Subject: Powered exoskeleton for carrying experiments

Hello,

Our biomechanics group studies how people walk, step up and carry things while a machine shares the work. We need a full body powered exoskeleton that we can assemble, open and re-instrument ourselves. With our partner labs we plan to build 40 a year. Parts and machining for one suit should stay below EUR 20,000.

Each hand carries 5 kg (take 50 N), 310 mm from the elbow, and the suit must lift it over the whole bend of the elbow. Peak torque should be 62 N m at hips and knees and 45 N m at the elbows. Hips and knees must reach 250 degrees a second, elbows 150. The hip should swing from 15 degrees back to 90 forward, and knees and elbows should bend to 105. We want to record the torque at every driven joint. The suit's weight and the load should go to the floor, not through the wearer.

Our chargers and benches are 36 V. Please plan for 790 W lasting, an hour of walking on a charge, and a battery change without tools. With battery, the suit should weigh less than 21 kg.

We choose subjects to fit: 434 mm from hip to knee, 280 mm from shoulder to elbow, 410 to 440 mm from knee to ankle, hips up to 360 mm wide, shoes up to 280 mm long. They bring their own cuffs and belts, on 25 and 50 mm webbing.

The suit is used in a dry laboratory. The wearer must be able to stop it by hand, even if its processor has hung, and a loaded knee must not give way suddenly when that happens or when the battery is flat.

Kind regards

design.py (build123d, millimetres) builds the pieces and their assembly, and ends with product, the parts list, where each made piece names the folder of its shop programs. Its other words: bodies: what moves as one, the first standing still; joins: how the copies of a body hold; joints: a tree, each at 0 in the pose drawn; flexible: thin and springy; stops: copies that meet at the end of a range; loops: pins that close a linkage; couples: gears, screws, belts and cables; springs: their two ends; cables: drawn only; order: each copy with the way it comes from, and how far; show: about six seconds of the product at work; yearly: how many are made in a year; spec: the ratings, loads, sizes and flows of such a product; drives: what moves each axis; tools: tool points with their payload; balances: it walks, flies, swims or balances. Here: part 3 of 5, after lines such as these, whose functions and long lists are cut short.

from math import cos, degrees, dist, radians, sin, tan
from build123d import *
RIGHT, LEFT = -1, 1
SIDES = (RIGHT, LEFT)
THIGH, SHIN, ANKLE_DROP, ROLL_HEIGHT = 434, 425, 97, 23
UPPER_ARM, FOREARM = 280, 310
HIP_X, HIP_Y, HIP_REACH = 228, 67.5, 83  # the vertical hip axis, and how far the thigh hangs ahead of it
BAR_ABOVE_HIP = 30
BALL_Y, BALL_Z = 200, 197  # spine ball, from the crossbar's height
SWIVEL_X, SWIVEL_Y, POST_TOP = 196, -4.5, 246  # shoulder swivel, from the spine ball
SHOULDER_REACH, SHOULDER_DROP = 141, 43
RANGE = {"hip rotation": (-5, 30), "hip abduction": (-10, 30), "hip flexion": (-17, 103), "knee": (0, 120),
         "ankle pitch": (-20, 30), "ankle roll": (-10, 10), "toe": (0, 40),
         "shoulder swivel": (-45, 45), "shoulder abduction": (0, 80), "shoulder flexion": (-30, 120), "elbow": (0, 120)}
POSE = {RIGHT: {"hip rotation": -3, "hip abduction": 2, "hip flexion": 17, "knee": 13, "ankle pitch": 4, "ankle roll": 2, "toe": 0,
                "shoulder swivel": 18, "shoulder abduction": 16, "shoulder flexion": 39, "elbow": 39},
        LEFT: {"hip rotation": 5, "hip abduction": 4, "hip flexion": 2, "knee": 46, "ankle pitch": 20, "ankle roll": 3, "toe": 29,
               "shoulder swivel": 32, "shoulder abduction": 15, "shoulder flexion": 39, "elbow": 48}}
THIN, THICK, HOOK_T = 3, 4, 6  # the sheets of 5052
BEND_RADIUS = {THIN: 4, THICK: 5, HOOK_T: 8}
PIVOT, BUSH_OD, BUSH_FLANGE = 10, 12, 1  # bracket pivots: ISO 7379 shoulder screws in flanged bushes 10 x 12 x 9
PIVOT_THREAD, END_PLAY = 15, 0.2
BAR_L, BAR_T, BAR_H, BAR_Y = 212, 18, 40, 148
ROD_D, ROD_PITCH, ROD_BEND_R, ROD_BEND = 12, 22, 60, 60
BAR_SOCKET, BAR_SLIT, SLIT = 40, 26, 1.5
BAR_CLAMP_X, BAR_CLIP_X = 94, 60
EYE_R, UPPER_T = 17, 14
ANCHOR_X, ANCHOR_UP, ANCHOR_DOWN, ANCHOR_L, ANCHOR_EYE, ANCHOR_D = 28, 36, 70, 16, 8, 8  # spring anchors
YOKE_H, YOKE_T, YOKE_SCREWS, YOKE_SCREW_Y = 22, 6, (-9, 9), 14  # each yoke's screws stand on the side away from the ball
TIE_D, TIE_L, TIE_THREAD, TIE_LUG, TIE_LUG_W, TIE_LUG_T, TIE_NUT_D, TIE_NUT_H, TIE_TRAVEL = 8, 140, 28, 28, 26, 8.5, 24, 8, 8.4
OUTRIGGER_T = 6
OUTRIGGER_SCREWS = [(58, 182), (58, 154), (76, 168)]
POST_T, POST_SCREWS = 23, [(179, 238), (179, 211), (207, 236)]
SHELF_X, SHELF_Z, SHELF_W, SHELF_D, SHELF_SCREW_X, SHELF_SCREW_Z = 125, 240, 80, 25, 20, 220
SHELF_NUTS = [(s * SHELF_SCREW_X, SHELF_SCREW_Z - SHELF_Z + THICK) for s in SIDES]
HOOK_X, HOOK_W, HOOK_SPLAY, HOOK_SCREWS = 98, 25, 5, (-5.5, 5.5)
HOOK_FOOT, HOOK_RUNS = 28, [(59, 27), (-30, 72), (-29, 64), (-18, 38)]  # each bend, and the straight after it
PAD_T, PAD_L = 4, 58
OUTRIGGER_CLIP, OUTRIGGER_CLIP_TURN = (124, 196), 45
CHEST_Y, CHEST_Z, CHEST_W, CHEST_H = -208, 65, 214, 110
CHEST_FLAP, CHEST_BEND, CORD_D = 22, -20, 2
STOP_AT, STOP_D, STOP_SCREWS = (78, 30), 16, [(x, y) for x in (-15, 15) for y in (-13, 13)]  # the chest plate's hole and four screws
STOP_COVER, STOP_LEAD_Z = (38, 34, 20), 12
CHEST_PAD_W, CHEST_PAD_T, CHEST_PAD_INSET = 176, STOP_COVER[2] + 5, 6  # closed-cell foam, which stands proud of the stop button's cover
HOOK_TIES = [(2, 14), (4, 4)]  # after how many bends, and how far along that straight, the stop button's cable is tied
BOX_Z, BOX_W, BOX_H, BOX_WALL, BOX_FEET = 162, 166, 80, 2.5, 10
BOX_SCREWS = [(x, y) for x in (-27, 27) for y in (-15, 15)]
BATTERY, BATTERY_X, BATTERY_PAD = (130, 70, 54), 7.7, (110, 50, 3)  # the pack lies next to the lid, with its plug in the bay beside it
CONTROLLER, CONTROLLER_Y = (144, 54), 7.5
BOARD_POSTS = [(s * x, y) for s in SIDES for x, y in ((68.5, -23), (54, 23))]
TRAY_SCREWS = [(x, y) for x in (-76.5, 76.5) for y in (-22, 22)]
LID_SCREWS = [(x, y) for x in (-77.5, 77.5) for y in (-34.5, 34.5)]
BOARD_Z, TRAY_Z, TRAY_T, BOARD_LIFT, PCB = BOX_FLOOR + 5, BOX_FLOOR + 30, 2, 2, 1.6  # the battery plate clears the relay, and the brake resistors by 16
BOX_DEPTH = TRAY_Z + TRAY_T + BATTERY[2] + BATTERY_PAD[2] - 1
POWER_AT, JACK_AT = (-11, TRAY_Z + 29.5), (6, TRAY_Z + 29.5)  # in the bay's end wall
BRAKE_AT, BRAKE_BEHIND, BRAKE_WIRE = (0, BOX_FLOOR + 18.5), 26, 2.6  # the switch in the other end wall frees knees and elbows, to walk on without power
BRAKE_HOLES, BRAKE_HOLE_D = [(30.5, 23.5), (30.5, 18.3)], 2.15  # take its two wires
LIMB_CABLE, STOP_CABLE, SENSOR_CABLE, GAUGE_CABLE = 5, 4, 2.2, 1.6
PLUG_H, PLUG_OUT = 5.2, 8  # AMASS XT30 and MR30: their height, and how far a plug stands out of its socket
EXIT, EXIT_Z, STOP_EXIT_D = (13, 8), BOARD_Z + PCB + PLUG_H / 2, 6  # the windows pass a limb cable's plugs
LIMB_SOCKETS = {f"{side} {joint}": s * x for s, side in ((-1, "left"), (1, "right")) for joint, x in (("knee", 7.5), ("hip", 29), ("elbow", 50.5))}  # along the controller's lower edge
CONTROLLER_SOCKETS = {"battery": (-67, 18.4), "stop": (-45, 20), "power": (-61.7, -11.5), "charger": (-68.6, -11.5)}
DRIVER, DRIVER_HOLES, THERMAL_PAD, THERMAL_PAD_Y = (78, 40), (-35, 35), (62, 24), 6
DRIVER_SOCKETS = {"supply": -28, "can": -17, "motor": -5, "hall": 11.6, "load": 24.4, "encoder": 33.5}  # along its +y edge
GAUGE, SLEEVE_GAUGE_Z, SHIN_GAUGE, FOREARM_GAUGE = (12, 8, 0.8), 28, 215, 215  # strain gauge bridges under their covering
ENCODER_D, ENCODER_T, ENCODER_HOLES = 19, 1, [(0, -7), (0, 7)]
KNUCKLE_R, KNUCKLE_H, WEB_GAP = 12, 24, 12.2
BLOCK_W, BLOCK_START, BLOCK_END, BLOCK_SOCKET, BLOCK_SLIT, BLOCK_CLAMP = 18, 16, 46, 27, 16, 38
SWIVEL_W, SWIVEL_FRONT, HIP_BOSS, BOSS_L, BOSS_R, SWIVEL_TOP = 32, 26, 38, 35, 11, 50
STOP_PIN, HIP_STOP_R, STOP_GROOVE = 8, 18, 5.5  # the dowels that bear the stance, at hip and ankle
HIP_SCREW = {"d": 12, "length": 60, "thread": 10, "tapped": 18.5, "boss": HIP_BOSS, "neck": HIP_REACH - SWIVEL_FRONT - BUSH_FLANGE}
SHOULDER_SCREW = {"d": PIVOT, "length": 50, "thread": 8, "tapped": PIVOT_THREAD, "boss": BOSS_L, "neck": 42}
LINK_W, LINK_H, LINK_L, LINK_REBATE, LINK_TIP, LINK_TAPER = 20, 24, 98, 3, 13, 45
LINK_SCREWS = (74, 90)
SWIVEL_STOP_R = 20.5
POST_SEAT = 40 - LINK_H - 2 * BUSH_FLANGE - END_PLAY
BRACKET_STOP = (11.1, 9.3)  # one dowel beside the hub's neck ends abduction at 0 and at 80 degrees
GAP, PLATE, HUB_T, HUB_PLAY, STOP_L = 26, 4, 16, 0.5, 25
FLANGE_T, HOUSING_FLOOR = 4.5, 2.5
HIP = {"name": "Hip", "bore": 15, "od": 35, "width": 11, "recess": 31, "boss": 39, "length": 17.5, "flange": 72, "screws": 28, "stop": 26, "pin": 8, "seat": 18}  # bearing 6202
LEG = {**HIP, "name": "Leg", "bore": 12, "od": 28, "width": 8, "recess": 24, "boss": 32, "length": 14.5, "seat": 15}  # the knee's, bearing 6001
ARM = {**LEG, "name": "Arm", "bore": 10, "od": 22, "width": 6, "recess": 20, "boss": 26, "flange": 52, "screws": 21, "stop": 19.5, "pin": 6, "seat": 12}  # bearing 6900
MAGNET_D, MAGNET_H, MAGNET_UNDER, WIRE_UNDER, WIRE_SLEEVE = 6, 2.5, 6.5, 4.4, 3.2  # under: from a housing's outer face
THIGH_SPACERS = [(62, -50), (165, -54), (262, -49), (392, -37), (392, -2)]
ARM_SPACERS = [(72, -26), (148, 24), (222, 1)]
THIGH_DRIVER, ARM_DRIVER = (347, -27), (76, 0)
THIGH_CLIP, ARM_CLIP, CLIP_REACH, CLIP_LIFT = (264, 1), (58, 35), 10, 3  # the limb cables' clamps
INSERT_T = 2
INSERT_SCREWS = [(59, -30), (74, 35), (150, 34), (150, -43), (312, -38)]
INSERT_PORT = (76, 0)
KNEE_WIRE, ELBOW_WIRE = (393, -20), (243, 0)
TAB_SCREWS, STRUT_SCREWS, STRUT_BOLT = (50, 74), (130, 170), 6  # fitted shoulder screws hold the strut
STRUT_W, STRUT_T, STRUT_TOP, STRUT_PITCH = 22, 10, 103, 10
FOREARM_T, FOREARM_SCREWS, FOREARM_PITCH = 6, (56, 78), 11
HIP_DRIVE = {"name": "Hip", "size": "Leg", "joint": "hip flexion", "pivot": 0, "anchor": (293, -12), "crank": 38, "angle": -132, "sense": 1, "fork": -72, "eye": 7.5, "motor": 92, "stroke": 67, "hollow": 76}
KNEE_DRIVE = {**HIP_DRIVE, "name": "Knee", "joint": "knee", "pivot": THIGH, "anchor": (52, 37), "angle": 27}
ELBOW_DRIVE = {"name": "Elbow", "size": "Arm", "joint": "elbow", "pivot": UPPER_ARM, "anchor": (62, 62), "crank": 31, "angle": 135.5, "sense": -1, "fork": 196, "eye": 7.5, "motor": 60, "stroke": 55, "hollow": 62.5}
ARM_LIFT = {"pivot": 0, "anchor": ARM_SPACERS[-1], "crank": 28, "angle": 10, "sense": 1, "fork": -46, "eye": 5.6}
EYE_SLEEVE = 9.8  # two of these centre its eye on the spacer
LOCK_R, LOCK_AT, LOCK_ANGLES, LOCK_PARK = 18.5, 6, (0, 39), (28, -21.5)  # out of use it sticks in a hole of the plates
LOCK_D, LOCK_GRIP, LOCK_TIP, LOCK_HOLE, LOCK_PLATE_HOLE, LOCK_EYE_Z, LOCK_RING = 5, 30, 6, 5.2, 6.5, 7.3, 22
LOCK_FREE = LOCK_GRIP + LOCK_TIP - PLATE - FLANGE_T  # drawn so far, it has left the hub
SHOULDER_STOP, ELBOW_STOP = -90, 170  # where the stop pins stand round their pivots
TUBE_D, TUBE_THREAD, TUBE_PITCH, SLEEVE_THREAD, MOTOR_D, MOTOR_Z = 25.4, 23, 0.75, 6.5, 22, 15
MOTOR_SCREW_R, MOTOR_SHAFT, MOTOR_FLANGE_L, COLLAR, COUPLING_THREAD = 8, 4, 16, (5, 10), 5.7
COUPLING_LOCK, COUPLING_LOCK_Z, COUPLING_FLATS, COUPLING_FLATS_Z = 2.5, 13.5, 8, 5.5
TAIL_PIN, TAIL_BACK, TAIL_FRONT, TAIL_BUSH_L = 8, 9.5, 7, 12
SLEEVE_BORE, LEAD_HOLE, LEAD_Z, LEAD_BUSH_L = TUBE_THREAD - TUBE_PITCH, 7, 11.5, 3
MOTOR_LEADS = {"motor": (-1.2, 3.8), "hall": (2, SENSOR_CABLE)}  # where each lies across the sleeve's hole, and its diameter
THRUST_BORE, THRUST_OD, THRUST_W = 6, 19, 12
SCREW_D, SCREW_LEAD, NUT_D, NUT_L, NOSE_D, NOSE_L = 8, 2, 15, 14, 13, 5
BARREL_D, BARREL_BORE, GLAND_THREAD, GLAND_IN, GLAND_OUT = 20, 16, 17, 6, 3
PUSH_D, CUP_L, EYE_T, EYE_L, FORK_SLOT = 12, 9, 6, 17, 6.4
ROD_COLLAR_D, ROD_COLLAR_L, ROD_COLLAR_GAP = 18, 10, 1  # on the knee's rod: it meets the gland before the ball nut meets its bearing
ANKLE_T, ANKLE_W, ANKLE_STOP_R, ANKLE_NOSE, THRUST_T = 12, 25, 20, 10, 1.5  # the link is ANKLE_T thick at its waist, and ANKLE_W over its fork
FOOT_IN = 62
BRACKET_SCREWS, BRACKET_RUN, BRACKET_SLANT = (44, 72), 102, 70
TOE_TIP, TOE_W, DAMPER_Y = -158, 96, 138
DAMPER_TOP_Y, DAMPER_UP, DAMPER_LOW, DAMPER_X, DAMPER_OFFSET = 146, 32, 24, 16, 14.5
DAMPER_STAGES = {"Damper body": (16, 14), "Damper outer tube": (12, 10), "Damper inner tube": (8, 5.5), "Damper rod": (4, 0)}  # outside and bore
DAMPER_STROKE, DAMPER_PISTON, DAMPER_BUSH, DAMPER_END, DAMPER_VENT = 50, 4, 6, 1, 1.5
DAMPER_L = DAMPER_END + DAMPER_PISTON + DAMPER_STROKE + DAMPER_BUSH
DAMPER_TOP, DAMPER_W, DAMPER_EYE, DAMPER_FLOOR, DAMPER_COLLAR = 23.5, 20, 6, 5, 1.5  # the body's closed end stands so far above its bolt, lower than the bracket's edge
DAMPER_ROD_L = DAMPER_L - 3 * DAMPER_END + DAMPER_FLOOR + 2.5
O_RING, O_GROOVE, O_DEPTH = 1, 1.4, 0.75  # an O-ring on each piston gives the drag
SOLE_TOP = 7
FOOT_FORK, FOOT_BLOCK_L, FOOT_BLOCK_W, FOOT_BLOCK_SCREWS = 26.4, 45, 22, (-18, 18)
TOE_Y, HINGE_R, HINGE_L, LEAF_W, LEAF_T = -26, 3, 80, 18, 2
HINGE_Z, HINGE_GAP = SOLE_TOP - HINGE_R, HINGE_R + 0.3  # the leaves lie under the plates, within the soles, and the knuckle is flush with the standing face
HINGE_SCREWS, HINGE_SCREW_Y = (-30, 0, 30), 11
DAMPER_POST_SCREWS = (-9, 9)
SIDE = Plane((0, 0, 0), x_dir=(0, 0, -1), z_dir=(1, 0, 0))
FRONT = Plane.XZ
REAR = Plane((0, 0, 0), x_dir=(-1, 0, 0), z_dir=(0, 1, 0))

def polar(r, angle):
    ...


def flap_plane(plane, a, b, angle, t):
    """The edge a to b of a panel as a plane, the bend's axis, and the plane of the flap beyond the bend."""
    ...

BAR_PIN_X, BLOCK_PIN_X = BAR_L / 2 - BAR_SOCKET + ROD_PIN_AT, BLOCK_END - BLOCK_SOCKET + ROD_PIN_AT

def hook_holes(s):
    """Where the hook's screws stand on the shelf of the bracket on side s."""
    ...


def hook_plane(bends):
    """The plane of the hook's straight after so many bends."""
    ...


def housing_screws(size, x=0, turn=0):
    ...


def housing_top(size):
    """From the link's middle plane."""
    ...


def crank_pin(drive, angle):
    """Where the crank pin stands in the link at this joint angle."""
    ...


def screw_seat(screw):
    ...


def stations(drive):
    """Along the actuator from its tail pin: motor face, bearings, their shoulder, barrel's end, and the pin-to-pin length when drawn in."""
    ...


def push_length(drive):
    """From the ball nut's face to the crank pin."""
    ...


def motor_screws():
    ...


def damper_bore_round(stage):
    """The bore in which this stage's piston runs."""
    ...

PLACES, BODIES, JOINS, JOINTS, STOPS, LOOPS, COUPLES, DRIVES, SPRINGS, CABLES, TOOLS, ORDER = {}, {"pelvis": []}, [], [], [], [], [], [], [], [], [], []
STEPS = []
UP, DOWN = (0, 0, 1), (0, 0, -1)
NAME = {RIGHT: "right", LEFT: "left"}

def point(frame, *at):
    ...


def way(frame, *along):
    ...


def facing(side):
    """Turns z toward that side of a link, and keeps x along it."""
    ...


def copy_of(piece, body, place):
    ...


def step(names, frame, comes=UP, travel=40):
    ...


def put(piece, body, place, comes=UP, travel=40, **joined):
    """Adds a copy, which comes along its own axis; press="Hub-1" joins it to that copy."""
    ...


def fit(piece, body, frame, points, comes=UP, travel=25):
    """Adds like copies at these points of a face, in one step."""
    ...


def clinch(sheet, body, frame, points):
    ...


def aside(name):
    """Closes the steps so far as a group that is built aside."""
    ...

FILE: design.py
def hinge(name, s, on_body, moves, frame, axis, stops=None, **more):
    low, high = (a - POSE[s][name] for a in RANGE[name])
    JOINTS.append({"name": (full := f"{NAME[s]} {name}"), "type": "hinge", "on": on_body, "moves": moves, "at": point(frame, 0, 0, 0), "axis": way(frame, *axis), "range": [low, high], **more})
    STOPS.extend({"joint": full, "at": at, "between": pair} for at, pair in zip((low, high), stops or ()))
    return JOINTS[-1]


def cable(d, *through, colour="dark grey"):
    CABLES.append({"d": d, "finish": f"{colour} rubber", "through": [[body, point(frame, *at), way(frame, *along)] for body, frame, at, along in through]})


def leg_frames(s, height):
    pose = POSE[s]
    swivel = Pos(s * HIP_X, HIP_Y, height) * Rot(0, 0, s * pose["hip rotation"])
    hub = swivel * Rot(0, -s * pose["hip abduction"], 0) * Pos(0, -HIP_REACH, 0) * SIDE.location
    thigh = hub * Rot(0, 0, -pose["hip flexion"])
    shin = thigh * Pos(THIGH, 0) * Rot(0, 0, pose["knee"])
    ankle = shin * Pos(SHIN, 0) * Rot(0, 0, pose["ankle pitch"])
    roll = ankle * Pos(ANKLE_DROP, 0) * SIDE.location.inverse()
    foot = roll * Rot(0, s * pose["ankle roll"], 0) * Pos(-s * FOOT_IN, 0, -ROLL_HEIGHT)
    return swivel, hub, thigh, shin, ankle, roll, foot


HIP_Z = -leg_frames(RIGHT, 0)[-1].position.Z  # the right sole lies on the floor
PELVIS = Pos(0, 0, HIP_Z + BAR_ABOVE_HIP)
TORSO = PELVIS * Pos(0, BALL_Y, BALL_Z)
BOX = TORSO * Pos(0, UPPER_T / 2, BOX_Z) * REAR.location
BOARD = BOX * Pos(0, CONTROLLER_Y, BOARD_Z)
CHEST = TORSO * Pos(0, CHEST_Y, CHEST_Z) * FRONT.location


def bushes(body, housing, frame, length, piece="Flanged bush 10"):
    """A flanged bush in each end of a bore that runs from the frame along -z."""
    return [put(piece, body, place, press=housing) for place in (frame, frame * Pos(0, 0, -length) * facing(-1))]


def toward_pin(link, drive, pin):
    """On the anchor, with z toward the crank pin and x across the link."""
    u, v = drive["anchor"]
    return link * Plane((u, v, 0), x_dir=(0, 0, 1), z_dir=(pin[0] - u, pin[1] - v, 0)).location


def build_actuator(s, drive, link, upper, lower, pin):
    """Builds a ball screw actuator aside, between its anchor on the link and the crank pin on the hub."""
    kind, size = drive["name"], drive["size"]
    joint = f"{NAME[s]} {kind.lower()}"
    case, rod, rotor = (f"{joint} {part}" for part in ("case", "rod", "rotor"))
    frame = toward_pin(link, drive, pin)
    face, bearings, shoulder, end, shortest = stations(drive)
    length = dist(drive["anchor"], pin)
    at = lambda z: frame * Pos(0, 0, z)
    nut_z = length - push_length(drive)

    push = put(f"{kind} push rod", rod, at(nut_z))
    put("Bush 6x6", rod, at(length) * Plane.YZ.offset(-EYE_T / 2).location, press=push)
    rod_group = aside(f"{joint} push rod")
    step(motor := [copy_of(f"{size} motor", case, at(face)), copy_of(f"{size} motor shaft", rotor, at(face))], frame)
    put("Motor flange", case, at(face))
    fit("Cap screw M2x12", case, at(face + 8), motor_screws())
    motor_group = aside(f"{joint} motor")

    step(screw := [copy_of(f"{size} ball screw", rotor, at(shoulder)), copy_of(f"{size} ball nut", rod, at(nut_z))], frame)
    step([copy_of("Thrust bearing outer ring", case, at(bearings)), copy_of("Thrust bearing inner ring", rotor, at(bearings))], frame, DOWN)
    put("Coupling", rotor, at(face), DOWN)
    for side in SIDES:
        put("Set screw M2.5x2", rotor, at(face + COUPLING_LOCK_Z) * Plane.YZ.location * facing(side) * Pos(0, 0, THRUST_BORE / 2 + 2))
    step(rod_group, frame, UP, 120)
    spindle_group = aside(f"{joint} spindle")

    put(f"{kind} barrel", case, frame)
    step(spindle_group, frame, DOWN, round(length))
    step(motor_group, frame, DOWN)
    put("Set screw M3x3", rotor, at(face + sum(COLLAR) / 2) * Plane.YZ.offset(MOTOR_SHAFT / 2 - 0.5 + 3).location)
    sleeve = put(f"{kind} motor sleeve", case, frame, DOWN, 140)
    put("Motor lead bush", case, at(LEAD_Z) * REAR.offset(TUBE_D / 2 + 0.2 - LEAD_BUSH_L).location, travel=10, glue=sleeve)
    put("Force gauge", case, at(SLEEVE_GAUGE_Z), (0, 1, 0), glue=sleeve)
    cap = put("Tail cap", case, frame, DOWN)
    for side in SIDES:
        bush = put("Bush 8x12", case, frame * Plane.YZ.location * facing(side) * Pos(0, 0, TUBE_D / 2 - TAIL_BUSH_L), press=cap)
        JOINS.append([bush, sleeve, "press"])
    put("Gland", case, at(end), UP, 220)
    if drive is KNEE_DRIVE:
        put("Rod collar", rod, collar := at(length - shortest + end + GLAND_OUT + ROD_COLLAR_GAP), UP, 140)
        put("Set screw M3x3", rod, collar * Pos(0, 0, ROD_COLLAR_L / 2) * Plane.YZ.offset(ROD_COLLAR_D / 2).location)

    axis = way(frame, 0, 0, 1)
    JOINTS.extend([{"name": f"{joint} anchor", "type": "hinge", "on": upper, "moves": case, "at": point(frame, 0, 0, 0), "axis": way(link, 0, 0, 1)},
                   {"name": f"{joint} stroke", "type": "slide", "on": case, "moves": rod, "at": point(frame, 0, 0, end), "axis": axis},
                   {"name": f"{joint} screw", "type": "hinge", "on": case, "moves": rotor, "at": point(frame, 0, 0, shoulder), "axis": axis}])
    LOOPS.append({"between": [rod, lower], "at": point(frame, 0, 0, length), "axis": way(link, 0, 0, 1)})
    COUPLES.append({"follows": f"{joint} screw", "drive": f"{joint} stroke", "ratio": -360 / SCREW_LEAD, "between": screw, "unit": True})
    return aside(f"{joint} actuator"), frame, motor, case

def build_hub(s, piece, body, link_body, frame, size, encoder=True):
    """Starts a hub with its axle, whose magnet end points outboard; both bearings are pressed on by their inner rings."""
    kind, hub = size["name"], put(piece, body, frame)
    axle = put(f"{kind} axle", body, frame * facing(s), travel=50, press=hub)
    for side in SIDES:
        seat = frame * facing(side) * Pos(0, 0, HUB_T / 2 + HUB_PLAY)
        step(rings := [copy_of(f"{kind} bearing outer ring", link_body, seat), copy_of(f"{kind} bearing inner ring", body, seat)], seat)
        JOINS.append([rings[1], axle, "press"])
    if encoder:
        put("Encoder magnet", body, frame * facing(s) * Pos(0, 0, housing_top(size) - MAGNET_UNDER - MAGNET_H), glue=axle)
    return hub


def build_plate(s, side, piece, body, link, pivots):
    """Starts a link's plate on that side with both bearing housings. pivots: (place, size, the way along x that its encoder's lead leaves, or 0)."""
    plate, housings = put(piece, body, link * Pos(0, 0, side * (GAP + PLATE) / 2 - PLATE / 2)), []
    for place, size, encoder in pivots:
        frame = link * place * facing(side) * Pos(0, 0, HUB_T / 2 + HUB_PLAY)
        housings.append(housing := put(f"{size['name']} housing", body, frame, DOWN))
        fit("Screw M4x8", body, frame * Pos(0, 0, FLANGE_T + PLATE), housing_screws(size))
        if encoder and side == s:  # the lead is threaded out now, beyond the plate, and then gets its plug
            top = frame * Pos(0, 0, size["length"]) * Rot(0, 0, 90 - 90 * encoder)
            put("Lead sleeve", body, top * Plane.YZ.offset(size["recess"] / 2 - 0.25).location * Pos(0, -WIRE_UNDER), travel=10, glue=housing)
            put("Encoder board", body, board := top * Pos(0, 0, -HOUSING_FLOOR) * facing(-1))
            fit("Cap screw M2x3", body, board * Pos(0, 0, ENCODER_T), ENCODER_HOLES)
    return plate, housings


def outside(link, side, points, lift=0):
    """The outer face of a link's plate, and these points of the link on it."""
    return link * facing(side) * Pos(0, 0, GAP / 2 + PLATE + lift), [(u, side * v) for u, v in points]


def inner_face(link, side, at):
    """On the inside of that side's plate, with y toward the link's back."""
    return link * Pos(*at, side * GAP / 2) * facing(-side) * Rot(0, 0, 180 * (side > 0))


def cover_driver(body, frame, name):
    put("Driver cover", body, frame)
    put("Driver board", body, frame * Pos(0, 0, BOARD_LIFT), (0, 1, 0), 50)
    return aside(name)


def build_driver(body, frame, plate, covered):
    """A driver board in its cover, whose sockets face the link's open back."""
    holes = [(x, 0) for x in DRIVER_HOLES]
    put("Thermal pad", body, frame * Pos(0, -THERMAL_PAD_Y), glue=plate)
    step(covered, frame)
    fit("Screw M3x12", body, frame * Pos(0, 0, -PLATE) * facing(-1), holes)
    fit("Lock nut M3", body, top := frame * Pos(0, 0, BOARD_LIFT + PCB), holes)
    return top


def p_clip(body, frame, screw="Screw M4x8", piece="P-clip"):
    put(piece, body, frame)
    put(screw, body, frame * Pos(0, 0, 2))
    return frame


def in_clip(body, clip, along, k=0):
    """A limb cable in a P-clip's loop number k, running this way along its x."""
    return [(body, clip, (x * along, CLIP_REACH + k * LIMB_CABLE, LIMB_CABLE / 2 + 1), (along, 0, 0)) for x in (-4.5, 4.5)]


def bend(body, frame, start, first, then, r):
    """A cable's quarter turn of radius r, from one heading to another."""
    start, first, then = Vector(start), Vector(first).normalized(), Vector(then).normalized()
    return [(body, frame, tuple(start + (first * sin(a) + then * (1 - cos(a))) * r), tuple(first * cos(a) + then * sin(a))) for a in map(radians, (0, 45, 90))]


def socket(body, driver, name, along=0, r=0, rise=0):
    """The end of a cable, in a socket of this driver board; it may come along the board's edge and turn in, rising off the plate. The power plugs stand out of their sockets."""
    end, then = Vector(DRIVER_SOCKETS[name], DRIVER[1] / 2, PLUG_H / 2), Vector(0, -1, rise).normalized()
    mouth = end - then * (PLUG_OUT if name in ("supply", "motor") else 2)
    turn = bend(body, driver, mouth - (Vector(along, 0, 0) + then) * r, (along, 0, 0), then, r) if along else [(body, driver, tuple(mouth), tuple(then))]
    return [*turn, (body, driver, tuple(end), tuple(then))]


def from_motor(case, tube, name):
    """The start of a motor's lead, through the side of its sleeve."""
    return [(case, tube, (MOTOR_LEADS[name][0], y, LEAD_Z), (0, 1, 0)) for y in (4, TUBE_D / 2)]


def from_box(name):
    """The start of a limb cable, from its socket through its grommet."""
    return [("torso", BOX, (LIMB_SOCKETS[name], y, EXIT_Z), (0, -1, 0)) for y in (CONTROLLER_Y - CONTROLLER[1] / 2, -BOX_H / 2 - 2)]


def build_link(s, piece, drives, body, link, spacers, hubs):
    """A thigh or an upper arm: two plates round the hubs and the actuators. hubs: a group, and a pivot as above.
    The outer plate slides over bearings and pins, and comes off again with its screws."""
    thigh, pivots, drivers, clips = piece == "Thigh plate", [hub[1:] for hub in hubs], {}, {}
    seats = {side: inner_face(link, side, THIGH_DRIVER if thigh else ARM_DRIVER) for side in (SIDES if thigh else [RIGHT])}  # both arms are wired alike
    covered = {side: cover_driver(body, seat, f"{body} {NAME[side]} driver") for side, seat in seats.items()}
    for side in (s, -s):
        plate, housings = build_plate(s, side, piece, body, link, pivots)
        if thigh:
            put("Thigh insert", body, link * Pos(0, 0, side * (GAP / 2 + PLATE + INSERT_T / 2) - INSERT_T / 2), (0, 0, side))
            fit("Screw M3x6", body, *outside(link, side, INSERT_SCREWS, INSERT_T))
        if side in seats:
            drivers[side] = build_driver(body, seats[side], plate, covered[side])
            if thigh:
                clips[side] = p_clip(body, inner_face(link, side, THIGH_CLIP), "Screw M4x6")
            else:
                put("Clip spacer", body, seat := inner_face(link, side, ARM_CLIP) * Rot(0, 0, 90))
                clips[side] = p_clip(body, seat * Pos(0, 0, CLIP_LIFT))
        if side == s:
            edging, at = ("Knee slot edging", KNEE_WIRE) if thigh else ("Elbow slot edging", ELBOW_WIRE)
            put(edging, body, link * Pos(*at, s * (GAP + PLATE) / 2), (0, 0, s), 10, glue=plate)
            outer = aside(f"{body} outer plate")
    fit("Spacer", body, link, spacers, (0, 0, s))
    fit("Screw M4x10", body, *outside(link, -s, spacers))
    pins = [put(f"Dowel {size['pin']}x{STOP_L}", body, link * place * Pos(size["stop"], 0, -STOP_L / 2), (0, 0, s), glue=housing)  # retaining compound, in the inner housing only
            for (place, size, _), housing in zip(pivots, housings)]
    sleeve = lambda side: thigh or put("Eye sleeve", body, link * Pos(*ARM_LIFT["anchor"], side * (GAP + EYE_T) / 4 - EYE_SLEEVE / 2), (0, 0, s))
    sleeve(-s)
    for group, *_ in hubs:
        step(group, link, (0, 0, s), 60)
    sleeve(s)
    anchors = [drive["anchor"] for drive in drives]
    fit("Tail pin", body, link, anchors, (0, 0, s), 40)
    step(outer, link, (0, 0, s))
    fit("Screw M4x10", body, *outside(link, s, spacers))
    for side in SIDES:
        fit("Screw M5x8", body, *outside(link, side, anchors))
    return pins, drivers, clips


def abduction_screw(hub_body, hub, screw):
    """Joins a hub to its bracket; gives the washer, which presses on the rear bush."""
    neck = hub * REAR.offset(screw["neck"]).location
    washer = put(f"Spring washer {screw['d']}", hub_body, neck * Pos(0, 0, screw["boss"] + 2 * BUSH_FLANGE))
    put(f"Shoulder screw {screw['d']}x{screw['length']}", hub_body, neck * Pos(0, 0, -screw_seat(screw)), travel=85)
    return washer


def build_dampers(s, shin_body, foot_body, top, bottom, shin):
    """Two telescopic friction dampers on cross bolts, between a ball on the ankle bracket and a ball on the heel."""
    along, across = Vector(top) - Vector(bottom), Vector(way(shin, 0, 0, 1))
    across -= along.normalized() * across.dot(along.normalized())
    head, foot = (Plane(tuple(p), x_dir=across, z_dir=along).location for p in (top, bottom))
    upper, lower, groups, (_, *stages) = f"{NAME[s]} damper bodies", f"{NAME[s]} outer damper rod", {}, DAMPER_STAGES
    drop = (along.length + DAMPER_TOP + DAMPER_EYE - DAMPER_ROD_L) / len(stages)
    for side in SIDES:
        name, shift = f"{NAME[s]} {'outer' if side == s else 'inner'} damper", Pos(side * DAMPER_X, 0)
        ends = [head * shift * Pos(0, DAMPER_OFFSET, DAMPER_TOP - k * drop) for k in range(len(DAMPER_STAGES))]
        bodies, pistons = [upper, *[name + stage.removeprefix("Damper") for stage in stages]], []
        for stage, body, end in zip(stages, bodies[1:], ends[1:]):
            piston = put(stage, body, end)
            ring = put(f"O-ring {damper_bore_round(stage) - 2 * O_DEPTH:g}", body, end * Pos(0, 0, -DAMPER_PISTON / 2), travel=10)
            pistons.append((stage, piston, ring, aside(body)))
        tube = put("Damper body", upper, ends[0])
        put("Damper head", upper, head * shift, glue=tube)
        for (stage, piston, ring, group), on_body, body, end in zip(pistons, bodies, bodies[1:], ends):  # each piston goes in from below, and a bush closes the mouth behind it
            step(group, end, DOWN, DAMPER_L + 5)
            put(f"Bush {DAMPER_STAGES[stage][0]}x{DAMPER_BUSH}", on_body, end * Pos(0, 0, -DAMPER_L), DOWN, DAMPER_L + 10, press=tube)
            JOINTS.append({"name": f"{body} stroke", "type": "slide", "on": on_body, "moves": body, "at": point(end, 0, 0, -DAMPER_L), "axis": way(head, *UP), "holds_by": (friction := [ring, tube])})
            tube = piston
        put("Damper foot", bodies[-1], foot * shift, DOWN)
        groups[side] = aside(name)
    JOINTS.insert(-2 * len(stages), {"name": f"{NAME[s]} damper ball", "type": "ball", "on": shin_body, "moves": upper, "at": top, "axis": way(head, *UP)})
    LOOPS.extend([{"between": [lower, foot_body], "type": "ball", "at": bottom, "axis": way(head, 1, 0, 0)},
                  {"between": [f"{NAME[s]} inner damper rod", lower], "at": point(foot, -s * DAMPER_X, 0, 0), "axis": way(head, 1, 0, 0)}])
    return groups, {upper: head * Plane.YZ.location, lower: foot * Plane.YZ.location}, friction


def build_foot(s, foot, ball_body, ball):
    heel, toe = f"{NAME[s]} heel", f"{NAME[s]} toe"
    hinge_frame = foot * Pos(0, TOE_Y, HINGE_Z)
    tip = hinge_frame * Rot(-POSE[s]["toe"], 0, 0)
    toe_frame = tip * Pos(0, -TOE_Y, -HINGE_Z)
    post = put("Damper post", heel, centre := foot * Pos(0, DAMPER_Y, DAMPER_LOW))
    step(rings := [copy_of("Damper bearing ring", heel, centre * Plane.YZ.location), copy_of("Damper bearing ball", ball_body, ball)], centre, (1, 0, 0))
    JOINS.append([rings[0], post, "press"])
    post_group = aside(f"{NAME[s]} damper post")
    plate = put(f"Heel plate {NAME[s]}", heel, foot * Pos(0, 0, SOLE_TOP - THICK))
    block = put("Foot block", heel, fork := foot * Pos(s * FOOT_IN, 0))
    fit("Sunk screw M4x10", heel, fork * Pos(0, 0, SOLE_TOP - THICK) * facing(-1), [(0, y) for y in FOOT_BLOCK_SCREWS])
    step(post_group, foot)
    fit("Sunk screw M4x10", heel, foot * Pos(0, DAMPER_Y, SOLE_TOP - THICK) * facing(-1), [(x, 0) for x in DAMPER_POST_SCREWS])
    step(leaves := [copy_of("Toe hinge fixed leaf", heel, hinge_frame), copy_of("Toe hinge moving leaf", toe, tip * Rot(0, 0, 180))], foot, DOWN)
    screws = [(x, 0) for x in HINGE_SCREWS]
    fit("Sunk screw M3x6", heel, hinge_frame * Pos(0, HINGE_SCREW_Y, -HINGE_R) * facing(-1), screws)
    toe_plate = put("Toe plate", toe, toe_frame * Pos(0, 0, SOLE_TOP - THICK), (0, -1, 0), 150)
    fit("Sunk screw M3x6", toe, tip * Pos(0, -HINGE_SCREW_Y, -HINGE_R) * facing(-1), screws)
    put("Heel sole", heel, foot if s == LEFT else foot * Pos(0, 0, SOLE_TOP - THICK) * Rot(0, 180, 0), (0, 0, -s), glue=plate)
    put("Toe sole", toe, toe_frame, DOWN, glue=toe_plate)
    hinge("toe", s, heel, toe, hinge_frame, (-1, 0, 0), [leaves, [toe_plate, block]], holds_by=leaves, lifted=True)
    return aside(f"{NAME[s]} foot"), block


def build_leg(s):
    n, pose = NAME[s], POSE[s]
    swivel, hub, thigh, shin, ankle, roll, foot = leg_frames(s, HIP_Z)
    hip_body, thigh_body, shin_body, link_body, heel = (f"{n} {part}" for part in ("hip hub", "thigh", "shin", "ankle link", "heel"))
    top, bottom = point(shin, SHIN - DAMPER_UP, DAMPER_TOP_Y, -s * FOOT_IN), point(foot, 0, DAMPER_Y, DAMPER_LOW)
    dampers, bolts, friction = build_dampers(s, shin_body, heel, top, bottom, shin)
    (upper, upper_bolt), (lower, lower_bolt) = bolts.items()
    foot_group, block = build_foot(s, foot, lower, lower_bolt)

    link = put("Ankle link", link_body, ankle)
    bushes(link_body, link, ankle * Pos(ANKLE_DROP, 0) * FRONT.offset(12).location, 24, "Flanged bush 6")
    link_group = aside(f"{n} ankle link")
    bracket = put(f"Ankle bracket {n}", shin_body, shin * Pos(SHIN, 0, -s * (STRUT_T + THICK) / 2 - THICK / 2))
    step(rings := [copy_of("Damper bearing ring", shin_body, shin * Pos(SHIN - DAMPER_UP, DAMPER_TOP_Y, -s * FOOT_IN)), copy_of("Damper bearing ball", upper, upper_bolt)], shin)
    JOINS.append([rings[0], bracket, "press"])
    bracket_group = aside(f"{n} ankle bracket")
    strut = put("Shin strut", shin_body, shin * Pos(0, 0, -STRUT_T / 2))
    inboard = shin * Pos(SHIN, 0) * facing(-s) * Pos(0, 0, STRUT_T / 2)
    put("Bush 10x10", shin_body, inboard * Pos(0, 0, -STRUT_T), press=strut)
    put("Load gauge", shin_body, shin * Pos(SHIN_GAUGE, 0) * facing(s) * Pos(0, 0, STRUT_T / 2), glue=strut)
    step(bracket_group, inboard)
    fit("Screw M5x12", shin_body, inboard * Pos(0, 0, THICK), [(-z, 0) for z in BRACKET_SCREWS])
    step(link_group, ankle, (1, 0, 0), 60)
    for side in SIDES:
        put("Thrust washer", link_body, ankle * facing(side) * Pos(0, 0, STRUT_T / 2 + END_PLAY / 4), (0, side, 0))
    pivot_end = ankle * facing(s) * Pos(0, 0, ANKLE_W / 2)
    put(f"Shoulder screw {PIVOT}x{ANKLE_W}", link_body, pivot_end * facing(-1), travel=50)
    put("Washer M8", link_body, pivot_end)
    put("Lock nut M8", link_body, pivot_end * Pos(0, 0, 1.6))
    ankle_stop = put(f"Dowel {STOP_PIN}x{STOP_L}", shin_body, shin * Pos(SHIN + ANKLE_STOP_R, 0, -STOP_L / 2), press=strut)
    step(foot_group, foot, DOWN, 25)
    put("Dowel 6x45", heel, roll * REAR.offset(-FOOT_BLOCK_L / 2).location, travel=60, press=block)
    for side in SIDES:
        for body, bolt in bolts.items():
            put("Damper spacer", body, bolt * facing(side) * Pos(0, 0, 3))
        step(dampers[side], upper_bolt, (0, 0, side))
    for body, bolt in bolts.items():
        put("Cap screw M6x60", body, bolt * facing(-s) * Pos(0, 0, DAMPER_X + DAMPER_W / 2), travel=70)
        put("Lock nut M6", body, bolt * facing(s) * Pos(0, 0, DAMPER_X + DAMPER_W / 2))
    shin_group = aside(f"{n} lower leg")

    pin = crank_pin(KNEE_DRIVE, pose["knee"])
    actuator, knee_tube, knee_motor, knee_case = build_actuator(s, KNEE_DRIVE, thigh, thigh_body, shin_body, pin)
    knee = build_hub(s, "Knee hub", shin_body, thigh_body, shin, LEG)
    step(actuator, shin, (0, 1, 0), 60)
    put("Dowel 6x16", shin_body, thigh * Pos(*pin, -HUB_T / 2), press=knee)
    knee_group = aside(f"{n} knee hub")
    pin = crank_pin(HIP_DRIVE, pose["hip flexion"])
    actuator, hip_tube, hip_motor, hip_case = build_actuator(s, HIP_DRIVE, thigh, thigh_body, hip_body, pin)
    hip = build_hub(s, "Hip hub", hip_body, thigh_body, hub, HIP)
    step(actuator, hip_tube, DOWN, 80)
    put("Dowel 6x16", hip_body, thigh * Pos(*pin, -HUB_T / 2), press=hip)
    hip_stop = put(f"Dowel {STOP_PIN}x20", hip_body, hub * REAR.offset(HIP_SCREW["neck"] - 14).location * Pos(HIP_STOP_R, 0), press=hip)
    hip_group = aside(f"{n} hip hub")
    pins, drivers, clips = build_link(s, "Thigh plate", (HIP_DRIVE, KNEE_DRIVE), thigh_body, thigh, THIGH_SPACERS, [(hip_group, Pos(), HIP, 1), (knee_group, Pos(THIGH, 0), LEG, -1)])
    step(shin_group, shin, (1, 0, 0), 100)
    bolts = [(u, 0) for u in STRUT_SCREWS]
    fit(f"Shoulder screw {STRUT_BOLT}x12", shin_body, shin * facing(-1) * Pos(0, 0, HUB_T / 2 - 12), bolts, travel=30)
    fit("Washer M5", shin_body, shin * Pos(0, 0, STRUT_T / 2), bolts)
    fit("Lock nut M5", shin_body, shin * Pos(0, 0, STRUT_T / 2 + 1), bolts)
    put("Shin tab", shin_body, tab_face := shin * facing(-s) * Pos(0, 0, HUB_T / 2))
    fit("Screw M5x12", shin_body, tab_face * Pos(0, 0, THICK), [(u, 0) for u in TAB_SCREWS])
    leg_group = aside(f"{n} leg")

    swivel_body = f"{n} hip swivel"
    yoke = put(f"Hip swivel {n}", swivel_body, swivel)
    _, rear_bush = bushes(swivel_body, yoke, swivel * FRONT.offset(SWIVEL_FRONT).location, HIP_BOSS, "Flanged bush 12")
    swivel_group = aside(f"{n} hip swivel")
    half = PELVIS * Rot(0, 90 - 90 * s, 0)
    knuckle = put("Hip block", "pelvis", block_frame := half * Pos(HIP_X, HIP_Y) * Rot(0, 0, 180 - ROD_BEND))
    bushes("pelvis", knuckle, block_frame * Pos(0, 0, KNUCKLE_H / 2), KNUCKLE_H)
    step(swivel_group, swivel, (0, -1, 0))
    put("Dowel 10x40", swivel_body, swivel * Pos(0, 0, SWIVEL_TOP - 40), travel=50, press=yoke)
    block_group = aside(f"{n} hip block")

    hinge("hip rotation", s, "pelvis", swivel_body, swivel, (0, 0, s), [[yoke, knuckle]] * 2, lifted=True)
    abduction = hinge("hip abduction", s, swivel_body, hip_body, swivel, (0, -s, 0), [[hip_stop, yoke]] * 2, lifted=True)
    hinge("hip flexion", s, hip_body, thigh_body, hub, DOWN, [[pins[0], hip]] * 2, lifted=True)
    hinge("knee", s, thigh_body, shin_body, shin, UP, [[pins[1], knee]] * 2, lifted=True)
    # The dampers only drag, by about 1 N m in pitch and less in roll; the wearer's foot sets and holds both
    hinge("ankle pitch", s, shin_body, link_body, ankle, UP, [[ankle_stop, link]] * 2, holds_by=friction, after={f"{n} ankle roll": 0}, lifted=True)
    hinge("ankle roll", s, link_body, heel, roll, (0, s, 0), [[link, block]] * 2, holds_by=friction, after={f"{n} ankle pitch": 0}, lifted=True)
    # 59 mN m x 4.5 x 0.9 on a lead of 2 at 0.9 gives 680 N lasting, and 29000 rpm 215 mm/s; the driver's limit of 15 A gives 2000 N.
    # Rated on the mean lever of 31, simplified: it is 38 at mid-range (26 and 76 N m, 325 degrees a second), and 19 at the ends (13 and 38 N m).
    DRIVES.extend({"joint": f"{n} {joint}", "by": motor, "rated": 21, "peak": 62, "speed": 380} for joint, motor in (("hip flexion", hip_motor), ("knee", knee_motor)))

    bar_clip = PELVIS * Pos(s * BAR_CLIP_X, 0) * REAR.offset(BAR_Y + BAR_T / 2).location
    inside = lambda u, v, w, du=1, dv=0, dw=0: (thigh_body, thigh, (u, v, s * w), (du, dv, s * dw))
    behind = lambda body, frame, x, y, z, dx, dy, dz: (body, frame, (s * x, y, z), (s * dx, dy, dz))
    place = lambda side, name: THIGH_DRIVER[0] - side * DRIVER_SOCKETS[name]  # of a socket, along the thigh
    into = lambda side, name, *turn: socket(thigh_body, drivers[side], name, -side, *turn)
    for k, (joint, side) in enumerate((("knee", -s), ("hip", s))):  # down the spine, under the hip rods and over the hip's axis
        gap = k * (LIMB_CABLE + 0.5)
        cable(LIMB_CABLE, *from_box(f"{n} {joint}"), behind("torso", TORSO, 17 + gap, 44, 55, 0, 0.2, -1), behind("pelvis", PELVIS, 17 + gap, 250, 175, 0, 0, -1),
              behind("pelvis", PELVIS, 19 + gap, 242, 112, 0.05, -0.5, -1), behind("pelvis", PELVIS, 26 + gap, 178, 48, 0.15, -0.7, -1), *in_clip("pelvis", bar_clip, -s, k),
              behind("pelvis", PELVIS, 125, 162, 2 + gap, 1, 0, -0.3), behind("pelvis", PELVIS, 176 + gap, 140 + gap, -25, 0.6, -0.8, -0.3),
              behind(swivel_body, swivel, -27, 0, gap - 3, 0, -1, 0), (hip_body, hub, (3 - gap, 28, -s * 30), (0, -1, 0)), inside(30, 3 - gap, -30),
              inside(INSERT_PORT[0] + 2, 3 - gap, -18, 1, 0, 0.55), *[inside(125, -1, 0, 1, 0, 0.4), inside(170, 2, 9.8, 1, 0.2)] * k, *[inside(125, 8, -9.5, 1, 0.1)] * (1 - k),
              *in_clip(thigh_body, clips[side], -side), *into(side, "supply", 3 * LIMB_CABLE, 0.15))
    gauge = lambda case, tube, along: (case, tube, (0, TUBE_D / 2 + GAUGE[2], SLEEVE_GAUGE_Z), (0, 0.3, along))
    for name, (x, d) in MOTOR_LEADS.items():  # the leads lie in the channel between the two actuators
        lane, turn = (10.5, 3 * d) if name == "motor" else (6, 3 * d)
        leave = lambda case, tube, along: [from_motor(case, tube, name)[0], *bend(case, tube, (x, TUBE_D / 2, LEAD_Z), (0, 1, 0), (0, 0, along), turn)]
        cable(d, *leave(knee_case, knee_tube, 1), inside(160, lane, -3.6), inside(280, lane, -3.9), inside(312, lane + 1, -2), *into(-s, name, turn))
        cable(d, *leave(hip_case, hip_tube, -1), inside(314, lane + 2, 2), *into(s, name, turn))
    cable(GAUGE_CABLE, gauge(knee_case, knee_tube, 1), inside(110, 16, -4), inside(160, 14, -5), inside(280, 14, -4), inside(312, 4, -1), *into(-s, "hall", 5))
    cable(GAUGE_CABLE, gauge(hip_case, hip_tube, -1), inside(282, 3, 4.6), inside(308, 3, 1.2), *into(s, "hall", 5))
    wire = housing_top(HIP) - WIRE_UNDER
    cable(SENSOR_CABLE, inside(ENCODER_D / 2, 0, wire), inside(24, 0, wire), inside(52, 0, 21), inside(INSERT_PORT[0], 0, 18, 1, 0, -0.5), inside(130, 9, 4.6), inside(270, 7, 5),
          *[inside(296, 2, 6), inside(316, -1, 2.5), inside(355, -1, 2.5)] * (s == RIGHT), *into(s, "encoder", 7))

    def from_knee(name, v):
        """In by the slot at the knee, between the two drivers' covers, and round into the knee's driver."""
        return [inside(KNEE_WIRE[0] + 2, v, 15, 0, 0, -1), *bend(thigh_body, thigh, (KNEE_WIRE[0] + 2, v, 8 * s), (0, 0, -s), (-1, 0, 0), 7.5),
                *bend(thigh_body, thigh, (place(-s, name) - 15 * s, -6, -2 * s), (0, 1, 0), (s, 0, -0.6 * s), 8)[:2], *socket(thigh_body, drivers[-s], name, 1, 7)]

    wire = housing_top(LEG) - WIRE_UNDER
    cable(SENSOR_CABLE, inside(THIGH - ENCODER_D / 2, 0, wire, -1), inside(THIGH - 17, 0, wire, -1), inside(THIGH - 33, -9, 22, -1, -1), *from_knee("encoder", KNEE_WIRE[1] + 0.6))
    along = lambda u, v, w, dw=0: (shin_body, shin, (u, v, s * w), (-1, 0, s * dw))
    cable(GAUGE_CABLE, along(SHIN_GAUGE - GAUGE[0] / 2, 0, STRUT_T / 2 + GAUGE[2], 0.1), along(185, 8, 9), along(66, 8, 9), along(40, 3, 19, 0.5), along(12, 0, 25),
          inside(THIGH - 12, -2, 25, -1, -0.3), inside(THIGH - 34, -15, 22, -1, -1, -0.4), *from_knee("load", KNEE_WIRE[1] - 1.4))

    def onto_pelvis():
        rods = [put("Hip rod", "pelvis", half * Pos(BAR_L / 2 - BAR_SOCKET, BAR_Y, z), (1, 0, 0), 50, clamp="Crossbar-1") for z in (-ROD_PITCH / 2, ROD_PITCH / 2)]
        bar_pin = put("Spring pin 4x40", "pelvis", PELVIS * Pos(s * BAR_PIN_X, BAR_Y, -BAR_H / 2), DOWN, 50, press="Crossbar-1")
        fit("Screw M5x16", "pelvis", PELVIS * REAR.offset(BAR_Y + BAR_T / 2).location, [(-s * BAR_CLAMP_X, 0)])
        step(block_group, block_frame, (-1, 0, 0))
        block_pin = put("Spring pin 4x40", "pelvis", block_frame * Pos(BLOCK_PIN_X, 0, -BAR_H / 2), (0, 0, s), 50, press=knuckle)
        fit("Screw M6x16", "pelvis", block_frame * REAR.offset(BLOCK_W / 2).location, [(-BLOCK_CLAMP, 0)])
        JOINS.extend([rod, knuckle, "clamp"] for rod in rods)
        JOINS.extend([cross_pin, rod, "press"] for cross_pin in (bar_pin, block_pin) for rod in rods)
        p_clip("pelvis", bar_clip, piece="Twin P-clip")
        step(leg_group, swivel, (0, -1, 0))
        # The washer drags by about 0.5 N m; the wearer's leg holds the setting, and the stop bears the stance
        abduction["holds_by"] = [abduction_screw(hip_body, hub, HIP_SCREW), rear_bush]

    return onto_pelvis


def hook_frames(s):
    shelf = TORSO * Pos(s * SHELF_X, UPPER_T / 2 - BEND_RADIUS[THICK] - THICK - SHELF_D / 2, SHELF_Z - THICK)
    return shelf, shelf * Pos(s * (HOOK_X - SHELF_X), 0, THICK) * Rot(0, 0, 180 + s * HOOK_SPLAY)


def cord_ends(s):
    """The chest plate hangs from the hooks on two cords: the middle of a cord's loop, and its knot."""
    flap = flap_plane(Plane.XY, (0, CHEST_H / 2), (1, CHEST_H / 2), CHEST_BEND, THIN)[2].location
    loop = (CHEST * flap * Pos(s * (CHEST_W / 2 - 9), CHEST_FLAP - 2, THIN / 2)).position
    hole = (hook_frames(s)[1] * hook_plane(4) * Pos(0, HOOK_RUNS[-1][1] - 8, HOOK_T / 2)).position
    return loop, hole + (hole - loop).normalized() * 6.1

def build_arm(s):
    n, pose = NAME[s], POSE[s]
    post = TORSO * Pos(s * SWIVEL_X, SWIVEL_Y, POST_TOP)
    swivel = post * Rot(0, 0, s * pose["shoulder swivel"])
    bracket_frame = swivel * Pos(0, -LINK_L, -SHOULDER_DROP)
    hub = bracket_frame * Rot(0, -s * pose["shoulder abduction"], 0) * Pos(0, LINK_L - SHOULDER_REACH, 0) * SIDE.location
    arm = hub * Rot(0, 0, -pose["shoulder flexion"])
    forearm = arm * Pos(UPPER_ARM, 0) * Rot(0, 0, -pose["elbow"])
    link_body, hub_body, arm_body, fore_body = (f"{n} {part}" for part in ("shoulder link", "shoulder hub", "upper arm", "forearm"))

    pin = crank_pin(ELBOW_DRIVE, pose["elbow"])
    actuator, tube, motor, case = build_actuator(s, ELBOW_DRIVE, arm, arm_body, fore_body, pin)
    elbow = build_hub(s, "Elbow hub", fore_body, arm_body, forearm, ARM)
    step(actuator, tube, DOWN, 60)
    put("Dowel 6x16", fore_body, arm * Pos(*pin, -HUB_T / 2), press=elbow)
    elbow_group = aside(f"{n} elbow hub")
    shoulder = build_hub(s, "Shoulder hub", hub_body, arm_body, hub, ARM, encoder=False)
    pin = crank_pin(ARM_LIFT, pose["shoulder flexion"])
    lift = put("Gas spring", arm_body, lift_frame := toward_pin(arm, ARM_LIFT, pin), DOWN)
    put("Dowel 6x16", hub_body, arm * Pos(*pin, -HUB_T / 2), press=shoulder)
    SPRINGS.append({"copy": lift, "from": [arm_body, point(lift_frame, 0, 0, 0)], "to": [hub_body, point(arm, *pin, 0)]})
    hub_group = aside(f"{n} shoulder hub")
    pins, drivers, clips = build_link(s, "Arm plate", (ELBOW_DRIVE,), arm_body, arm, ARM_SPACERS,
                                      [(hub_group, Rot(0, 0, SHOULDER_STOP), ARM, 0), (elbow_group, Pos(UPPER_ARM, 0) * Rot(0, 0, ELBOW_STOP), ARM, 1)])
    lock = arm * Pos(*polar(LOCK_R, LOCK_AT)) * facing(s) * Pos(0, 0, GAP / 2 + PLATE) * Rot(0, 0, -90)
    step([copy_of("Shoulder lock pin", f"{n} shoulder lock", lock), copy_of("Shoulder lock ring", f"{n} shoulder lock", lock * Pos(0, LOCK_RING / 2 - 0.75, LOCK_EYE_Z))], lock, UP, 45)
    blade = put("Forearm", fore_body, forearm * Pos(0, 0, -FOREARM_T / 2), (1, 0, 0), 70, clamp=elbow)
    fit("Screw M5x16", fore_body, forearm * Pos(0, 0, HUB_T / 2), [(u, 0) for u in FOREARM_SCREWS])
    put("Load gauge", fore_body, forearm * Pos(FOREARM_GAUGE, 0) * facing(s) * Pos(0, 0, FOREARM_T / 2), glue=blade)
    arm_group = aside(f"{n} arm")

    bracket = put("Shoulder bracket", link_body, face := bracket_frame * FRONT.location)
    _, rear_bush = bushes(link_body, bracket, face, BOSS_L)
    abduction_stop = put("Dowel 6x18", link_body, face * Pos(s * BRACKET_STOP[0], BRACKET_STOP[1], -12), press=bracket)
    link = put("Shoulder link", link_body, link_frame := swivel * Pos(0, 0, BUSH_FLANGE))
    fit("Cap screw M5x16", link_body, link_frame * Pos(0, 0, 11), [(0, -y) for y in LINK_SCREWS])
    bushes(link_body, link, link_frame * Pos(0, 0, LINK_H), LINK_H)
    swivel_stop = put("Dowel 6x32", link_body, link_frame * Pos(0, -SWIVEL_STOP_R, LINK_H - 32), DOWN, press=link)
    step(arm_group, swivel, (0, -1, 0))
    washer = abduction_screw(hub_body, hub, SHOULDER_SCREW)
    limb_group = aside(f"{n} arm and shoulder")

    shelf_frame, hook_frame = hook_frames(s)
    shelf = put("Hook bracket", "torso", shelf_frame)
    clinch(shelf, "torso", shelf_frame * facing(-1), [(x, -y) for x, y in hook_holes(s)])
    clinch(shelf, "torso", shelf_frame * FRONT.offset(-SHELF_D / 2 - BEND_RADIUS[THICK]).location, SHELF_NUTS)
    STEPS[-1] = {"put": STEPS[-1]["put"], "path": [[0, -5, 0], [0, 0, -30]]}
    hook = put("Hook", "torso", hook_frame)
    fit("Screw M5x12", "torso", hook_frame * Pos(0, 0, HOOK_T), [(0, y) for y in HOOK_SCREWS])
    put("Hook pad", "torso", hook_frame * hook_plane(3) * Pos(0, 4, -PAD_T), DOWN, glue=hook)
    hook_group = aside(f"{n} hook")
    turned = Rot(0, 0, 90 - 90 * s)
    put("Outrigger", "torso", TORSO * Pos(0, (UPPER_T + OUTRIGGER_T) / 2) * turned * FRONT.offset(-OUTRIGGER_T / 2).location)
    rear = TORSO * REAR.offset(UPPER_T / 2 + OUTRIGGER_T).location
    post_copy = put("Shoulder post", "torso", post * turned * FRONT.location, (0, 0, s))
    step(hook_group, TORSO, (0, -1, 0))
    fit("Screw M5x16", "torso", rear, [(-s * x, z) for x, z in POST_SCREWS])
    fit("Screw M5x12", "torso", rear, [(-s * SHELF_X + x, SHELF_SCREW_Z) for x in (-SHELF_SCREW_X, SHELF_SCREW_X)])
    clip = p_clip("torso", rear * Pos(-s * OUTRIGGER_CLIP[0], OUTRIGGER_CLIP[1]) * Rot(0, 0, 180 - s * OUTRIGGER_CLIP_TURN))
    outrigger_group = aside(f"{n} outrigger")

    unlocked = {f"{n} shoulder lock": LOCK_FREE}
    hinge("shoulder swivel", s, "torso", link_body, swivel, (0, 0, s), [[swivel_stop, post_copy]] * 2, after={**unlocked, f"{n} shoulder abduction": 55, f"{n} shoulder flexion": -pose["shoulder flexion"]})
    # The washer drags by about 0.4 N m; the wearer's arm holds the setting, and unworn the arm sinks to its stop
    hinge("shoulder abduction", s, link_body, hub_body, bracket_frame, (0, -s, 0), [[abduction_stop, shoulder]] * 2, holds_by=[washer, rear_bush])
    hinge("shoulder flexion", s, hub_body, arm_body, hub, DOWN, [[pins[0], shoulder]] * 2, after=unlocked)
    JOINTS.append({"name": f"{n} shoulder lock", "type": "slide", "on": arm_body, "moves": f"{n} shoulder lock", "at": point(lock, 0, 0, 0), "axis": way(lock, *UP), "range": [0, LOCK_GRIP + LOCK_TIP], "comes_out": True})
    hinge("elbow", s, arm_body, fore_body, forearm, DOWN, [[pins[1], elbow]] * 2)
    # 35 mN m x 14 x 0.82 on a lead of 2 at 0.9 gives 1135 N lasting, and 38000 rpm 90 mm/s; the driver's limit of 7 A gives 2000 N.
    DRIVES.append({"joint": f"{n} elbow", "by": motor, "rated": 27, "peak": 45, "speed": 200})
    TOOLS.append({"on": blade, "at": point(forearm, FOREARM, 0, 0), "payload_kg": 5})  # the elbow drive lifts it; the gas spring and the lock pin, or with that drawn the wearer, hold the shoulder

    driver = drivers[RIGHT]
    at = lambda u, v, w, du, dv, dw: (arm_body, arm, (u, v, w), (du, dv, dw))
    inside = lambda u, v, w, du=-1, dv=0, dw=0: at(u, v, s * w, du, dv, s * dw)
    behind = lambda body, frame, x, y, z, dx, dy, dz: (body, frame, (s * x, y, z), (s * dx, dy, dz))
    over_link = (link_body, swivel, (-15, -100, 8), (-0.2, -1, -0.4)) if s == LEFT else (link_body, swivel, (4, -92, 22), (-0.6, -1, -0.2))
    loop = bend(arm_body, arm, (ARM_CLIP[0] - CLIP_REACH, 55.5, -22.5), (0, 0, 1), (0, -1, 0), 16)
    cable(LIMB_CABLE, *from_box(f"{n} elbow"), behind("torso", TORSO, 72, 27, 98, 1, 0, 0), behind("torso", TORSO, 98, 22, 130, 0.2, -0.1, 1), *in_clip("torso", clip, s),
          behind("torso", TORSO, 162, 24, 234, 0.3, 0, 1), behind("torso", TORSO, 170, 2, 260, 0.1, -1, 0), behind(link_body, swivel, -16, -45, 22, 0, -1, 0), over_link,
          (hub_body, hub, (-18, 6, -27), (1, -0.4, 0)), at(18, 18, -32, 0.8, 1, -0.3), *bend(arm_body, arm, (ARM_CLIP[0] - CLIP_REACH - 4, 39.5, -38), (0.2, 1, 0), (0.05, 0, 1), 16)[:2], *loop,
          *socket(arm_body, driver, "supply"))
    for name, (_, d) in MOTOR_LEADS.items():
        cable(d, *from_motor(case, tube, name), *socket(arm_body, driver, name))
    cable(GAUGE_CABLE, (case, tube, (0, TUBE_D / 2 + GAUGE[2], SLEEVE_GAUGE_Z), (0, 1, 0)), *socket(arm_body, driver, "hall"))

    def from_elbow(name, v, lane):
        """In by the slot at the elbow, and along the plate to the driver."""
        return [inside(ELBOW_WIRE[0], v, 14, -0.8, 0, -1), at(231, lane - 3, -11 if s == RIGHT else -4, -1, 0.6, 0 if s == RIGHT else -1), at(210, lane, -11, -1, 0, 0),
                at(140, lane, -11, -1, 0.2, 0), *socket(arm_body, driver, name, -1, 7)]

    wire, turned = housing_top(ARM) - WIRE_UNDER, lambda r: (UPPER_ARM + polar(r, ELBOW_STOP)[0], polar(r, ELBOW_STOP)[1])
    cable(SENSOR_CABLE, *[inside(*turned(r), wire, *polar(1, ELBOW_STOP)) for r in (ENCODER_D / 2, 14)], inside(254, 2, 20, -1, -0.1), *from_elbow("encoder", 0.6, 14))
    along = lambda u, v, w, dw=0: (fore_body, forearm, (u, v, s * w), (-1, 0, s * dw))
    cable(GAUGE_CABLE, along(FOREARM_GAUGE - GAUGE[0] / 2, 0, FOREARM_T / 2 + GAUGE[2]), along(115, 7, 4), along(86, 7, 9), along(50, 7, 10, 0.2), along(30, 3, 19, 0.5), along(10, 0, 25),
          inside(UPPER_ARM - 12, -1, 25), *from_elbow("load", -1.4, 11))

    def onto_back():
        step(outrigger_group, TORSO, (0, 1, 0.6), 100)
        fit("Screw M6x16", "torso", rear, [(-s * x, z) for x, z in OUTRIGGER_SCREWS])

    def onto_post():
        step(limb_group, swivel)
        put("Shoulder screw 10x40", "torso", post * Pos(0, 0, -POST_SEAT), travel=60)
        loop, knot = cord_ends(s)
        STEPS.append({"put": [cord := copy_of("Chest cord", "torso", Plane(loop, x_dir=Vector(0, 1, 0).cross(knot - loop), z_dir=knot - loop).location)], "in_place": "tied"})
        JOINS.extend([cord, other, "tie"] for other in (hook, "Chest plate-1"))
        if s == LEFT:
            STEPS.append({"put": (ties := [copy_of("Cable tie", "torso", hook_frame * hook_plane(bends) * Pos(0, y)) for bends, y in HOOK_TIES]), "in_place": "tied"})
            JOINS.extend([tie, hook, "tie"] for tie in ties)

    return onto_back, onto_post


def build_box():
    """Four thumb screws free the lid, and the battery under it is changed without tools."""
    lid = put("Lid", "torso", BOX * Pos(0, 0, BOX_DEPTH))
    put("Battery pad", "torso", BOX * Pos(BATTERY_X, 0, BOX_DEPTH - BATTERY_PAD[2]), DOWN, glue=lid)
    lid_group = aside("lid")
    box = put("Electronics box", "torso", BOX)
    for points, frame in ((BOARD_POSTS, BOARD), (TRAY_SCREWS, BOX * Pos(0, 0, TRAY_Z)), (LID_SCREWS, BOX * Pos(0, 0, BOX_DEPTH))):
        JOINS.extend([insert, box, "press"] for insert in fit("Insert M3", "torso", frame, points, travel=90))
    for x in LIMB_SOCKETS.values():
        put("Limb cable grommet", "torso", BOX * FRONT.offset((BOX_H - BOX_WALL) / 2).location * Pos(x, EXIT_Z))
    put("Stop cable grommet", "torso", BOX * REAR.offset((BOX_H - BOX_WALL) / 2).location * Pos(-CONTROLLER_SOCKETS["stop"][0], EXIT_Z))
    box_group = aside("box")
    panel = lambda y, z, end=-1: BOX * Plane((end * BOX_W / 2, y, z), x_dir=UP, z_dir=(end, 0, 0)).location

    def through_wall(piece, frame):
        put(piece, "torso", frame)
        put(f"{piece} nut", "torso", frame * Pos(0, 0, -BOX_WALL) * facing(-1) * Rot(0, 0, 30), travel=BRAKE_BEHIND)

    def onto_back():
        step(box_group, BOX)
        fit("Screw M4x10", "torso", BOX * Pos(0, 0, 4), BOX_SCREWS, travel=90)
        put("Controller board", "torso", BOARD, travel=90)
        fit("Screw M3x6", "torso", BOARD * Pos(0, 0, PCB), BOARD_POSTS, travel=80)
        through_wall("Brake switch", panel(*BRAKE_AT, 1))
        put("Battery plate", "torso", BOX * Pos(0, 0, TRAY_Z), travel=70)
        fit("Screw M3x6", "torso", BOX * Pos(0, 0, TRAY_Z + TRAY_T), TRAY_SCREWS, travel=70)
        through_wall("Power button", panel(*POWER_AT))
        through_wall("Charging socket", panel(*JACK_AT))
        put("Battery", "torso", BOX * Pos(BATTERY_X, 0, TRAY_Z + TRAY_T), travel=70)
        step(lid_group, BOX)
        fit("Thumb screw M3x8", "torso", BOX * Pos(0, 0, BOX_DEPTH + BOX_WALL), LID_SCREWS)

    for colour, pole in (("red", 1), ("black", -1)):
        x, y = CONTROLLER_SOCKETS["battery"]
        cable(3.2, *bend("torso", BOX, (BATTERY_X - BATTERY[0] / 2, CONTROLLER_Y + y + 3.6 * pole, TRAY_Z + 39.5), (-1, 0, 0), DOWN, 9.7), ("torso", BOARD, (x, y + 3.6 * pole, 17), DOWN), colour=colour)
        for at, behind, name in ((POWER_AT, 16, "power"), (JACK_AT, 13, "charger")):
            x, y = CONTROLLER_SOCKETS[name]
            cable(1.4, ("torso", panel(*at), (0, 1.25 * pole, -behind), DOWN), ("torso", BOX, (behind + 5.5 - BOX_W / 2, at[0] + 1.25 * pole, at[1] - 7), DOWN),
                  ("torso", BOARD, (x, y + 1.25 * pole, 9), DOWN), colour=colour)
    for (x, y), across in zip(BRAKE_HOLES, (2, -2)):
        start = (BOX_W / 2 - BRAKE_BEHIND, BRAKE_AT[0] + across, BRAKE_AT[1])
        cable(BRAKE_WIRE, ("torso", BOX, start, (-1, 0, 0)), *bend("torso", BOARD, (x + 6.4, y - 6.4, 16 + across), (-1, 1, 0), DOWN, 9), ("torso", BOARD, (x, y, PCB), DOWN), colour="blue")
    return onto_back


def build_chest():
    """The chest plate with the stop button, whose cable climbs the left cord and runs over the hook to the box."""
    rim, (_, h, _) = CHEST * Pos(*STOP_AT), STOP_COVER
    cover = put("Stop cover", "torso", rim)
    JOINS.extend([insert, cover, "press"] for insert in fit("Insert M3", "torso", rim, STOP_SCREWS))
    put("Stop cable grommet", "torso", rim * REAR.offset((h - BOX_WALL) / 2).location * Pos(0, -STOP_LEAD_Z))
    cover_group = aside("stop cover")
    plate = put("Chest plate", "torso", CHEST)
    put("Stop button", "torso", rim * Pos(0, 0, THIN))
    put("Stop button nut", "torso", rim * facing(-1))
    step(cover_group, rim, DOWN)
    fit("Screw M3x8", "torso", rim * Pos(0, 0, THIN), STOP_SCREWS)
    put("Chest pad", "torso", CHEST * Pos(0, 0, -CHEST_PAD_T), DOWN, glue=plate)
    x, y = CONTROLLER_SOCKETS["stop"]
    for colour, k in (("black", -STOP_CABLE / 4), ("dark grey", STOP_CABLE / 4)):  # a sheathed pair for each of the button's two contacts
        on_hook = lambda bends, v, u=0, w=HOOK_T + STOP_CABLE / 2: ("torso", hook_frames(LEFT)[1] * hook_plane(bends), (u - k, v, w), (0, -1, 0))
        cable(STOP_CABLE / 2 - 0.1, *[("torso", rim, (k, v, -STOP_LEAD_Z), (0, 1, 0)) for v in (STOP_D / 2 - 1, h / 2 + 12)], on_hook(4, 56, 6, 5), on_hook(4, 32, 6, 8),
              on_hook(*HOOK_TIES[1]), *[on_hook(bends, v, 0, HOOK_T + 2.2) for bends, v in ((3, 60), (3, 4), (2, 68))], on_hook(*HOOK_TIES[0]), on_hook(1, 20, 0, HOOK_T + 3),
              ("torso", TORSO, (76 + k, 10 + k, 252), (-1, 1, -0.4)), ("torso", BOX, (x - k, BOX_H / 2 + 8, EXIT_Z), (0, -1, 0)),
              ("torso", BOARD, (x - k, y + 2.5, PCB + PLUG_H / 2), (0, -1, 0)), colour=colour)
    return aside("chest plate")


def build_yoke(name, body, frame, ball_body):
    """A spring yoke with the tie rod's bearing in its lug; gives the ball and the group."""
    yoke, centre = put("Spring yoke", body, frame), frame * Pos(0, 0, TIE_LUG) * REAR.location
    step(rings := [copy_of("Tie rod bearing ring", body, centre), copy_of("Tie rod bearing ball", ball_body, centre)], centre)
    JOINS.append([rings[0], yoke, "press"])
    fit("Spring anchor", body, frame * Pos(0, 0, YOKE_T), [(s * ANCHOR_X, 0) for s in SIDES])
    return rings[1], aside(name)
